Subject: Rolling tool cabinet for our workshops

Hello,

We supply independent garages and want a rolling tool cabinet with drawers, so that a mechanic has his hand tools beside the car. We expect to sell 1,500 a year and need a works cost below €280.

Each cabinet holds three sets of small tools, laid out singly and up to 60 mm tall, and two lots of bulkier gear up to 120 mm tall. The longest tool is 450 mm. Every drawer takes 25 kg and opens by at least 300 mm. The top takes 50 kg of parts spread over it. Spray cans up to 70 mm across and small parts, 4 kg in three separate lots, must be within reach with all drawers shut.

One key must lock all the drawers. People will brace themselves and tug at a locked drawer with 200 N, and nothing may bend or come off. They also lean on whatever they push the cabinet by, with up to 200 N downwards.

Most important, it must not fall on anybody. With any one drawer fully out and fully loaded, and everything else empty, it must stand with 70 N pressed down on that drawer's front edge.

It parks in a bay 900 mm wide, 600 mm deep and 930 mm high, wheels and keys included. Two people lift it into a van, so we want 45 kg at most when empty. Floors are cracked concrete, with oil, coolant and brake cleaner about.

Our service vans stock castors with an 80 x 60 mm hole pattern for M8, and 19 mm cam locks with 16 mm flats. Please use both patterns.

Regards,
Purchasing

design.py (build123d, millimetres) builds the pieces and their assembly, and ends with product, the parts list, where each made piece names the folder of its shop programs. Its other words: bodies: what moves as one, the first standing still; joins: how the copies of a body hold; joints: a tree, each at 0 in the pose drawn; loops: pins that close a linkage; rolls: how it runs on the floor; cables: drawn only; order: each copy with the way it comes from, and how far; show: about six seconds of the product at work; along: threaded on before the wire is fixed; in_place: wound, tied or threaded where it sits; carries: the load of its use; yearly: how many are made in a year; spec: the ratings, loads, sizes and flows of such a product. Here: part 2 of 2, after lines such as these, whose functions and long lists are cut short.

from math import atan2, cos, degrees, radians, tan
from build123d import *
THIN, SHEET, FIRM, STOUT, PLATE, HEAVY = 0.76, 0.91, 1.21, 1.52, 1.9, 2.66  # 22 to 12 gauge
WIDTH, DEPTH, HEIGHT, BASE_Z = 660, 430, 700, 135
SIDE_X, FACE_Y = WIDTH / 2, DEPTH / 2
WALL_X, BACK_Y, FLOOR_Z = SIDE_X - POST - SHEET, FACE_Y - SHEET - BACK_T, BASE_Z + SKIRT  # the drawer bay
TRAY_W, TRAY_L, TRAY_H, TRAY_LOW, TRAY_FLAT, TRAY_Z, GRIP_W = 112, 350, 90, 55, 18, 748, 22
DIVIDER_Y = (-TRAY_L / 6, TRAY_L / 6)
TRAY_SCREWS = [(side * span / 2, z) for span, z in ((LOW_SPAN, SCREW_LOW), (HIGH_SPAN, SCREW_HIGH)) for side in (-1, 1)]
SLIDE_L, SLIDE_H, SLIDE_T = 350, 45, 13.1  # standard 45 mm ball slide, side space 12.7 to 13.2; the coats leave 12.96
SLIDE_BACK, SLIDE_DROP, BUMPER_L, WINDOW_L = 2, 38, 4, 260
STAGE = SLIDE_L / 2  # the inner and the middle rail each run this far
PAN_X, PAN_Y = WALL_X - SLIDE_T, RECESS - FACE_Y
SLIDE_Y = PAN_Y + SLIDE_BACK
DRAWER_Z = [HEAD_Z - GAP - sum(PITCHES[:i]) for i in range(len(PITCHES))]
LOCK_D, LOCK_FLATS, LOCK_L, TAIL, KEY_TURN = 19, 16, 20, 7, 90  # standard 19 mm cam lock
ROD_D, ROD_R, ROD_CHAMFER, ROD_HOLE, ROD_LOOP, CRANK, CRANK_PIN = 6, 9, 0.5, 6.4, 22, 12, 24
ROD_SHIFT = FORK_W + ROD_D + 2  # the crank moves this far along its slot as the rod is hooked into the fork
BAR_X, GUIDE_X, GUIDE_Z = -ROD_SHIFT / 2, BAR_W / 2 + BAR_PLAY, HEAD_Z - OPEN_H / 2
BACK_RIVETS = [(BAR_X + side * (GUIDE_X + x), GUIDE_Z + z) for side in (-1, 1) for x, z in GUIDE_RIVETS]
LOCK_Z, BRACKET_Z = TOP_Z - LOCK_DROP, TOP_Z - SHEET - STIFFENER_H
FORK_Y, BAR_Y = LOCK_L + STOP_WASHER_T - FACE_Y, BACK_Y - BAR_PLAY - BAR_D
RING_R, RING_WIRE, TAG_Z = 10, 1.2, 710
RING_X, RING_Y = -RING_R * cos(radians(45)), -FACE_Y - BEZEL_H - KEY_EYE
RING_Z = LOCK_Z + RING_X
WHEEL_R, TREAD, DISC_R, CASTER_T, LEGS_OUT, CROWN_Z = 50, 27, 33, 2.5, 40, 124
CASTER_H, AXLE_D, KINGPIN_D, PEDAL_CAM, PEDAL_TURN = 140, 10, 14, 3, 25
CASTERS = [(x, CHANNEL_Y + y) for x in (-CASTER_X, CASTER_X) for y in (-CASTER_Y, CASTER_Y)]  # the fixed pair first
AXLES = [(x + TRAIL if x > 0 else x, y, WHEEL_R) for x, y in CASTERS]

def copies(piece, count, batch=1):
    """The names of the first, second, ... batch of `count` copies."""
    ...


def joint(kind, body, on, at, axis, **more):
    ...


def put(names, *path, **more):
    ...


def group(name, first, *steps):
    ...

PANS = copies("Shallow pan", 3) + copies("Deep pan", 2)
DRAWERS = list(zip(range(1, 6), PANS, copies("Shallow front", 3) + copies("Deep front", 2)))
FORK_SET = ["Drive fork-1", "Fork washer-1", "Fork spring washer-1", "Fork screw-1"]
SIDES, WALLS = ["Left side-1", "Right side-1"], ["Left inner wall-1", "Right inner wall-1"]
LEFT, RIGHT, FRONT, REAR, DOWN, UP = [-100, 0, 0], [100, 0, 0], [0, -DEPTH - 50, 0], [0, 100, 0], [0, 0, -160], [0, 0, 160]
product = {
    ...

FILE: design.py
    "joins": [
        # projection welds
        *[[c, f"Caster channel-{n}", "weld"] for n in (1, 2) for c in copies("Caster nut", 8, n)],
        *[[c, host, "weld"] for n, host in enumerate(["Tray brace-1", "Top-1"], 1) for c in copies("Tray nut", 2, n)],
        # spot welds on the laps, TIG stitches on the butts and the caster channels' heels; beads and their dressing aren't drawn
        *[[c, "Bottom-1", "weld"] for c in [*copies("Caster channel", 2), "Back-1", "Bottom rail-1", *SIDES, *WALLS]],
        *[[c, "Back-1", "weld"] for c in ["Top-1", *SIDES, *WALLS]],
        *[[c, "Top-1", "weld"] for c in [*copies("Top stiffener", 2), *SIDES]],
        *[[c, side, "weld"] for wall, side in zip(WALLS, SIDES) for c in (wall, "Bottom rail-1")],
        *[[c, "Left side-1", "weld"] for c in ("Cord hook-1", "Tray brace-1")],
        # the tray's outer corners and the pans' rear corners are welded too, each within one piece
        *[[c, "Tray-1", "weld"] for c in copies("Tray divider", 2)],
        *[[c, box, "weld"] for n, box, panel in DRAWERS for c in (panel, f"Pan rib-{n}", f"Lock hook-{n}")],
        *[[f"Pull-{n}", panel, "stake"] for n, _, panel in DRAWERS],
        *[[c, f"Pull-{n}", "snap"] for n, *_ in DRAWERS for c in copies("Pull cap", 2, n)],
        *[[f"Liner-{n}", box, "rests"] for n, box, _ in DRAWERS],
        ["Mat-1", "Top-1", "rests"],
        ["Spare key-1", "Key ring-1", "linked"],
    ],
    "joints": [
        joint("hinge", "lock", "cabinet", [0, -FACE_Y, LOCK_Z], [0, -1, 0], range=[0, KEY_TURN], holds_by=["Lock plug-1", "Lock barrel-1"]),
        # the key is taken away with its bunch, which hangs in front of the upper drawers
        joint("slide", "key", "lock", [0, -FACE_Y, LOCK_Z], [0, -1, 0], range=[0, SLIDE_L], loose=True),
        joint("hinge", "bunch", "key", [0, RING_Y, LOCK_Z], [0, 1, 0], range=[0, KEY_TURN], slack=True),
        joint("hinge", "tag", "bunch", [RING_X, RING_Y, TAG_Z], [0, 1, 0], slack=True),
        # a quarter turn drives the bar down in front of all barbs, as a dead bolt; those of a drawer that is ajar stop the key short
        joint("slide", "bar", "cabinet", [BAR_X, BAR_Y, LOCK_Z], [0, 0, -1], range=[0, CRANK]),
        # it is held only when shut, by the bumpers of the outer rails, which grip the inner rails
        *[joint("slide", body, on, [x, SLIDE_Y, z - SLIDE_DROP], [0, -1, 0], range=[0, STAGE], holds_by=rails, after=dict.fromkeys(first, STAGE))
          for n, z in enumerate(DRAWER_Z, 1) for body, on, x, rails, first in (
              (f"left rail {n}", "cabinet", -WALL_X, [f"Middle rail-{2 * n - 1}", f"Outer rail-{2 * n - 1}"], [f"drawer {n}"]),
              (f"right rail {n}", "cabinet", WALL_X, [f"Middle rail-{2 * n}", f"Outer rail-{2 * n}"], [f"drawer {n}", f"left rail {n}"]),
              (f"drawer {n}", f"right rail {n}", PAN_X, [f"Inner rail-{2 * n}", f"Middle rail-{2 * n}"], []))],
        *[joint("hinge", f"swivel {n}", "cabinet", [x, y, CROWN_Z], [0, 0, 1]) for n, (x, y) in enumerate(CASTERS[2:], 1)],
        *[joint("hinge", f"brake {n}", f"swivel {n}", at, [0, 1, 0], range=[0, PEDAL_TURN], holds_by=[f"Brake pedal-{n}", f"Swivel fork-{n}"])
          for n, at in enumerate(AXLES[2:], 1)],
        *[joint("hinge", f"wheel {n}", on, AXLES[n - 1], [0, 1, 0]) for n, on in enumerate(["cabinet", "cabinet", "swivel 1", "swivel 2"], 1)],
    ],
    "loops": [{"type": "slot", "between": ["bar", "lock"], "at": [0, BAR_Y + STOUT / 2, LOCK_Z + CRANK], "axis": [0, 1, 0], "along": [1, 0, 0]}],
    "rolls": {"along": [1, 0, 0], "wheels": [[f"wheel {n}", f"Tyre-{n}"] for n in (1, 2, 3, 4)]},
    "cables": [{"d": 1.2, "finish": "#a01830 plastic",
                "through": [["bunch", [RING_X + s * RING_R / 2, RING_Y, RING_Z - RING_R * cos(radians(30))], [0, 0, -1]],
                            ["tag", [RING_X + s, RING_Y, TAG_Z + 2], [0, 0, -1]]]} for s in (-1, 1)],
    "order": [
        # the shell is welded upside down on its top, each lap while both its faces are still open, and then coated
        {"put": ["Top-1"]},
        put(copies("Tray nut", 2, 2), RIGHT, DOWN),
        put(copies("Top stiffener", 2), DOWN),
        put(["Back-1"], DOWN),
        group("brace", "Tray brace-1", put(copies("Tray nut", 2), RIGHT)),
        group("left", "Left side-1", put(["@brace"], [0, 0, 30], RIGHT)),
        put(["@left"], LEFT),
        put(["Right side-1"], RIGHT),
        put(["Cord hook-1"], REAR),
        put(WALLS, [0, 0, -HEIGHT]),
        put(["Bottom-1"], DOWN),
        put(["Bottom rail-1"], FRONT),
        *[step for n in (1, 2) for step in (
            group(f"channel {n}", f"Caster channel-{n}", put(copies("Caster nut", 8, n), UP)), put([f"@channel {n}"], DOWN))],
        # casters
        *[put([f"Fixed fork-{n}", f"Wheel centre-{n}", f"Tyre-{n}"], DOWN) for n in (1, 2)],
        *[put([f"Swivel plate-{n}", f"Swivel fork-{n}", f"Brake pedal-{n}", f"Wheel centre-{n + 2}", f"Tyre-{n + 2}"], DOWN) for n in (1, 2)],
        *[put(copies(piece, 16)[row::2], [0, 0, -25], [0, y, 0], DOWN)
          for piece in ("Flat washer", "Spring washer", "Caster bolt") for row, y in enumerate((-30, 30))],
        # lock; the plated bar passes the opening at a slant, and the crank enters its slot before the rod is hooked into the fork
        put(["Lock bar-1"], FRONT, turn={"at": [BAR_X, BAR_Y, GUIDE_Z], "axis": [0, 1, 0], "angle": 45}),
        put(copies("Bar guide", 2), FRONT),
        put(copies("Guide rivet", len(BACK_RIVETS)), REAR),
        put(["Lock barrel-1", "Lock plug-1", "Key-1"], FRONT),
        *[put([c], [0, 45, 0], DOWN, FRONT) for c in ("Lock nut-1", *FORK_SET)],
        group("rod", "Lock rod-1", {"put": copies("Rod bracket", 2), "along": "Lock rod-1"}),
        put(["@rod"], [-ROD_SHIFT, 0, 0], [0, -16, 0], LEFT, [0, 16, 0], DOWN, FRONT),
        put(copies("Bracket rivet", 4), DOWN, FRONT),
        # slides, parted at their release levers
        *[step for n, inward in enumerate([RIGHT, LEFT] * len(DRAWERS), 1) for step in (
            put([f"Outer rail-{n}", f"Middle rail-{n}"], FRONT), put(copies("Wall rivet", 2, n), inward, FRONT))],
        # drawers: welded and coated before the rails go on; the staking jaw reaches behind the pull through the finger gap
        *[step for n, box, panel in reversed(DRAWERS) for step in (
            group(f"drawer {n}", box, put([f"Pan rib-{n}"], DOWN), put([panel], FRONT), put([f"Lock hook-{n}"], DOWN),
                  put([f"Inner rail-{2 * n - 1}"], LEFT), put(copies("Pan rivet", 2, 2 * n - 1), RIGHT, UP),
                  put([f"Inner rail-{2 * n}"], RIGHT), put(copies("Pan rivet", 2, 2 * n), LEFT, UP),
                  put([f"Pull-{n}"], [WIDTH, 0, 0]), put([f"Pull cap-{2 * n - 1}"], LEFT), put([f"Pull cap-{2 * n}"], RIGHT),
                  put([f"Liner-{n}"], UP)),
            put([f"@drawer {n}"], FRONT))],
        # tray and loose things
        group("tray", "Tray-1", *[
            put([f"Tray divider-{n}"], UP, turn={"at": [-SIDE_X - TRAY_W / 2, y, TRAY_Z], "axis": [0, 0, 1], "angle": 60})
            for n, y in enumerate(DIVIDER_Y, 1)]),
        put(["@tray"], LEFT),
        *[put([f"{piece}-{n}"], [-30, 0, 0], [0, -y / 10, 0], UP)
          for n, (y, _) in enumerate(TRAY_SCREWS, 1) for piece in ("Tray washer", "Tray spring washer", "Tray screw")],
        put(["Mat-1"], UP),
        {"put": ["Key ring-1"], "in_place": "opened"},
        {"put": ["Spare key-1"], "along": "Key ring-1"},
        put(["Key tag-1"], FRONT),  # it is tied on with its cord
    ],
    "show": [
        {"move": {"roll": -200}, "seconds": 1},
        {"move": {"brake 1": PEDAL_TURN, "brake 2": PEDAL_TURN}, "seconds": 0.5},
        *[{"move": {f"drawer {n}": to, f"left rail {n}": to, f"right rail {n}": to}, "seconds": 1} for n in (3, 5) for to in (STAGE, 0)],
        {"move": {"lock": KEY_TURN, "bunch": KEY_TURN}, "seconds": 0.7},
    ],
    # drawers are opened one at a time; any one may stand out with its full load while the others are empty
    "carries": [{"on": ["Top-1"], "newtons": 540}, {"on": ["Tray-1"], "newtons": 50}, *[{"on": [box], "newtons": 245} for box in PANS]],
    "spec": {"size": [788, 472, 838], "grams": 45000,  # the mass aimed at; the heavy back brings it to 51 kg
             "loads": [{"on": "Tray-1", "newtons": 200, "way": [0, 0, -1], "at": [GRIP_W / 2 - TRAY_W - SIDE_X, 0, TRAY_Z + TRAY_LOW]},
                       {"on": "Pull-4", "newtons": 200, "way": [0, -1, 0]}],
             "work": [{"drive": "lock", "by": "finger", "out": "bar", "travel": CRANK, "newtons": 10}]},
}
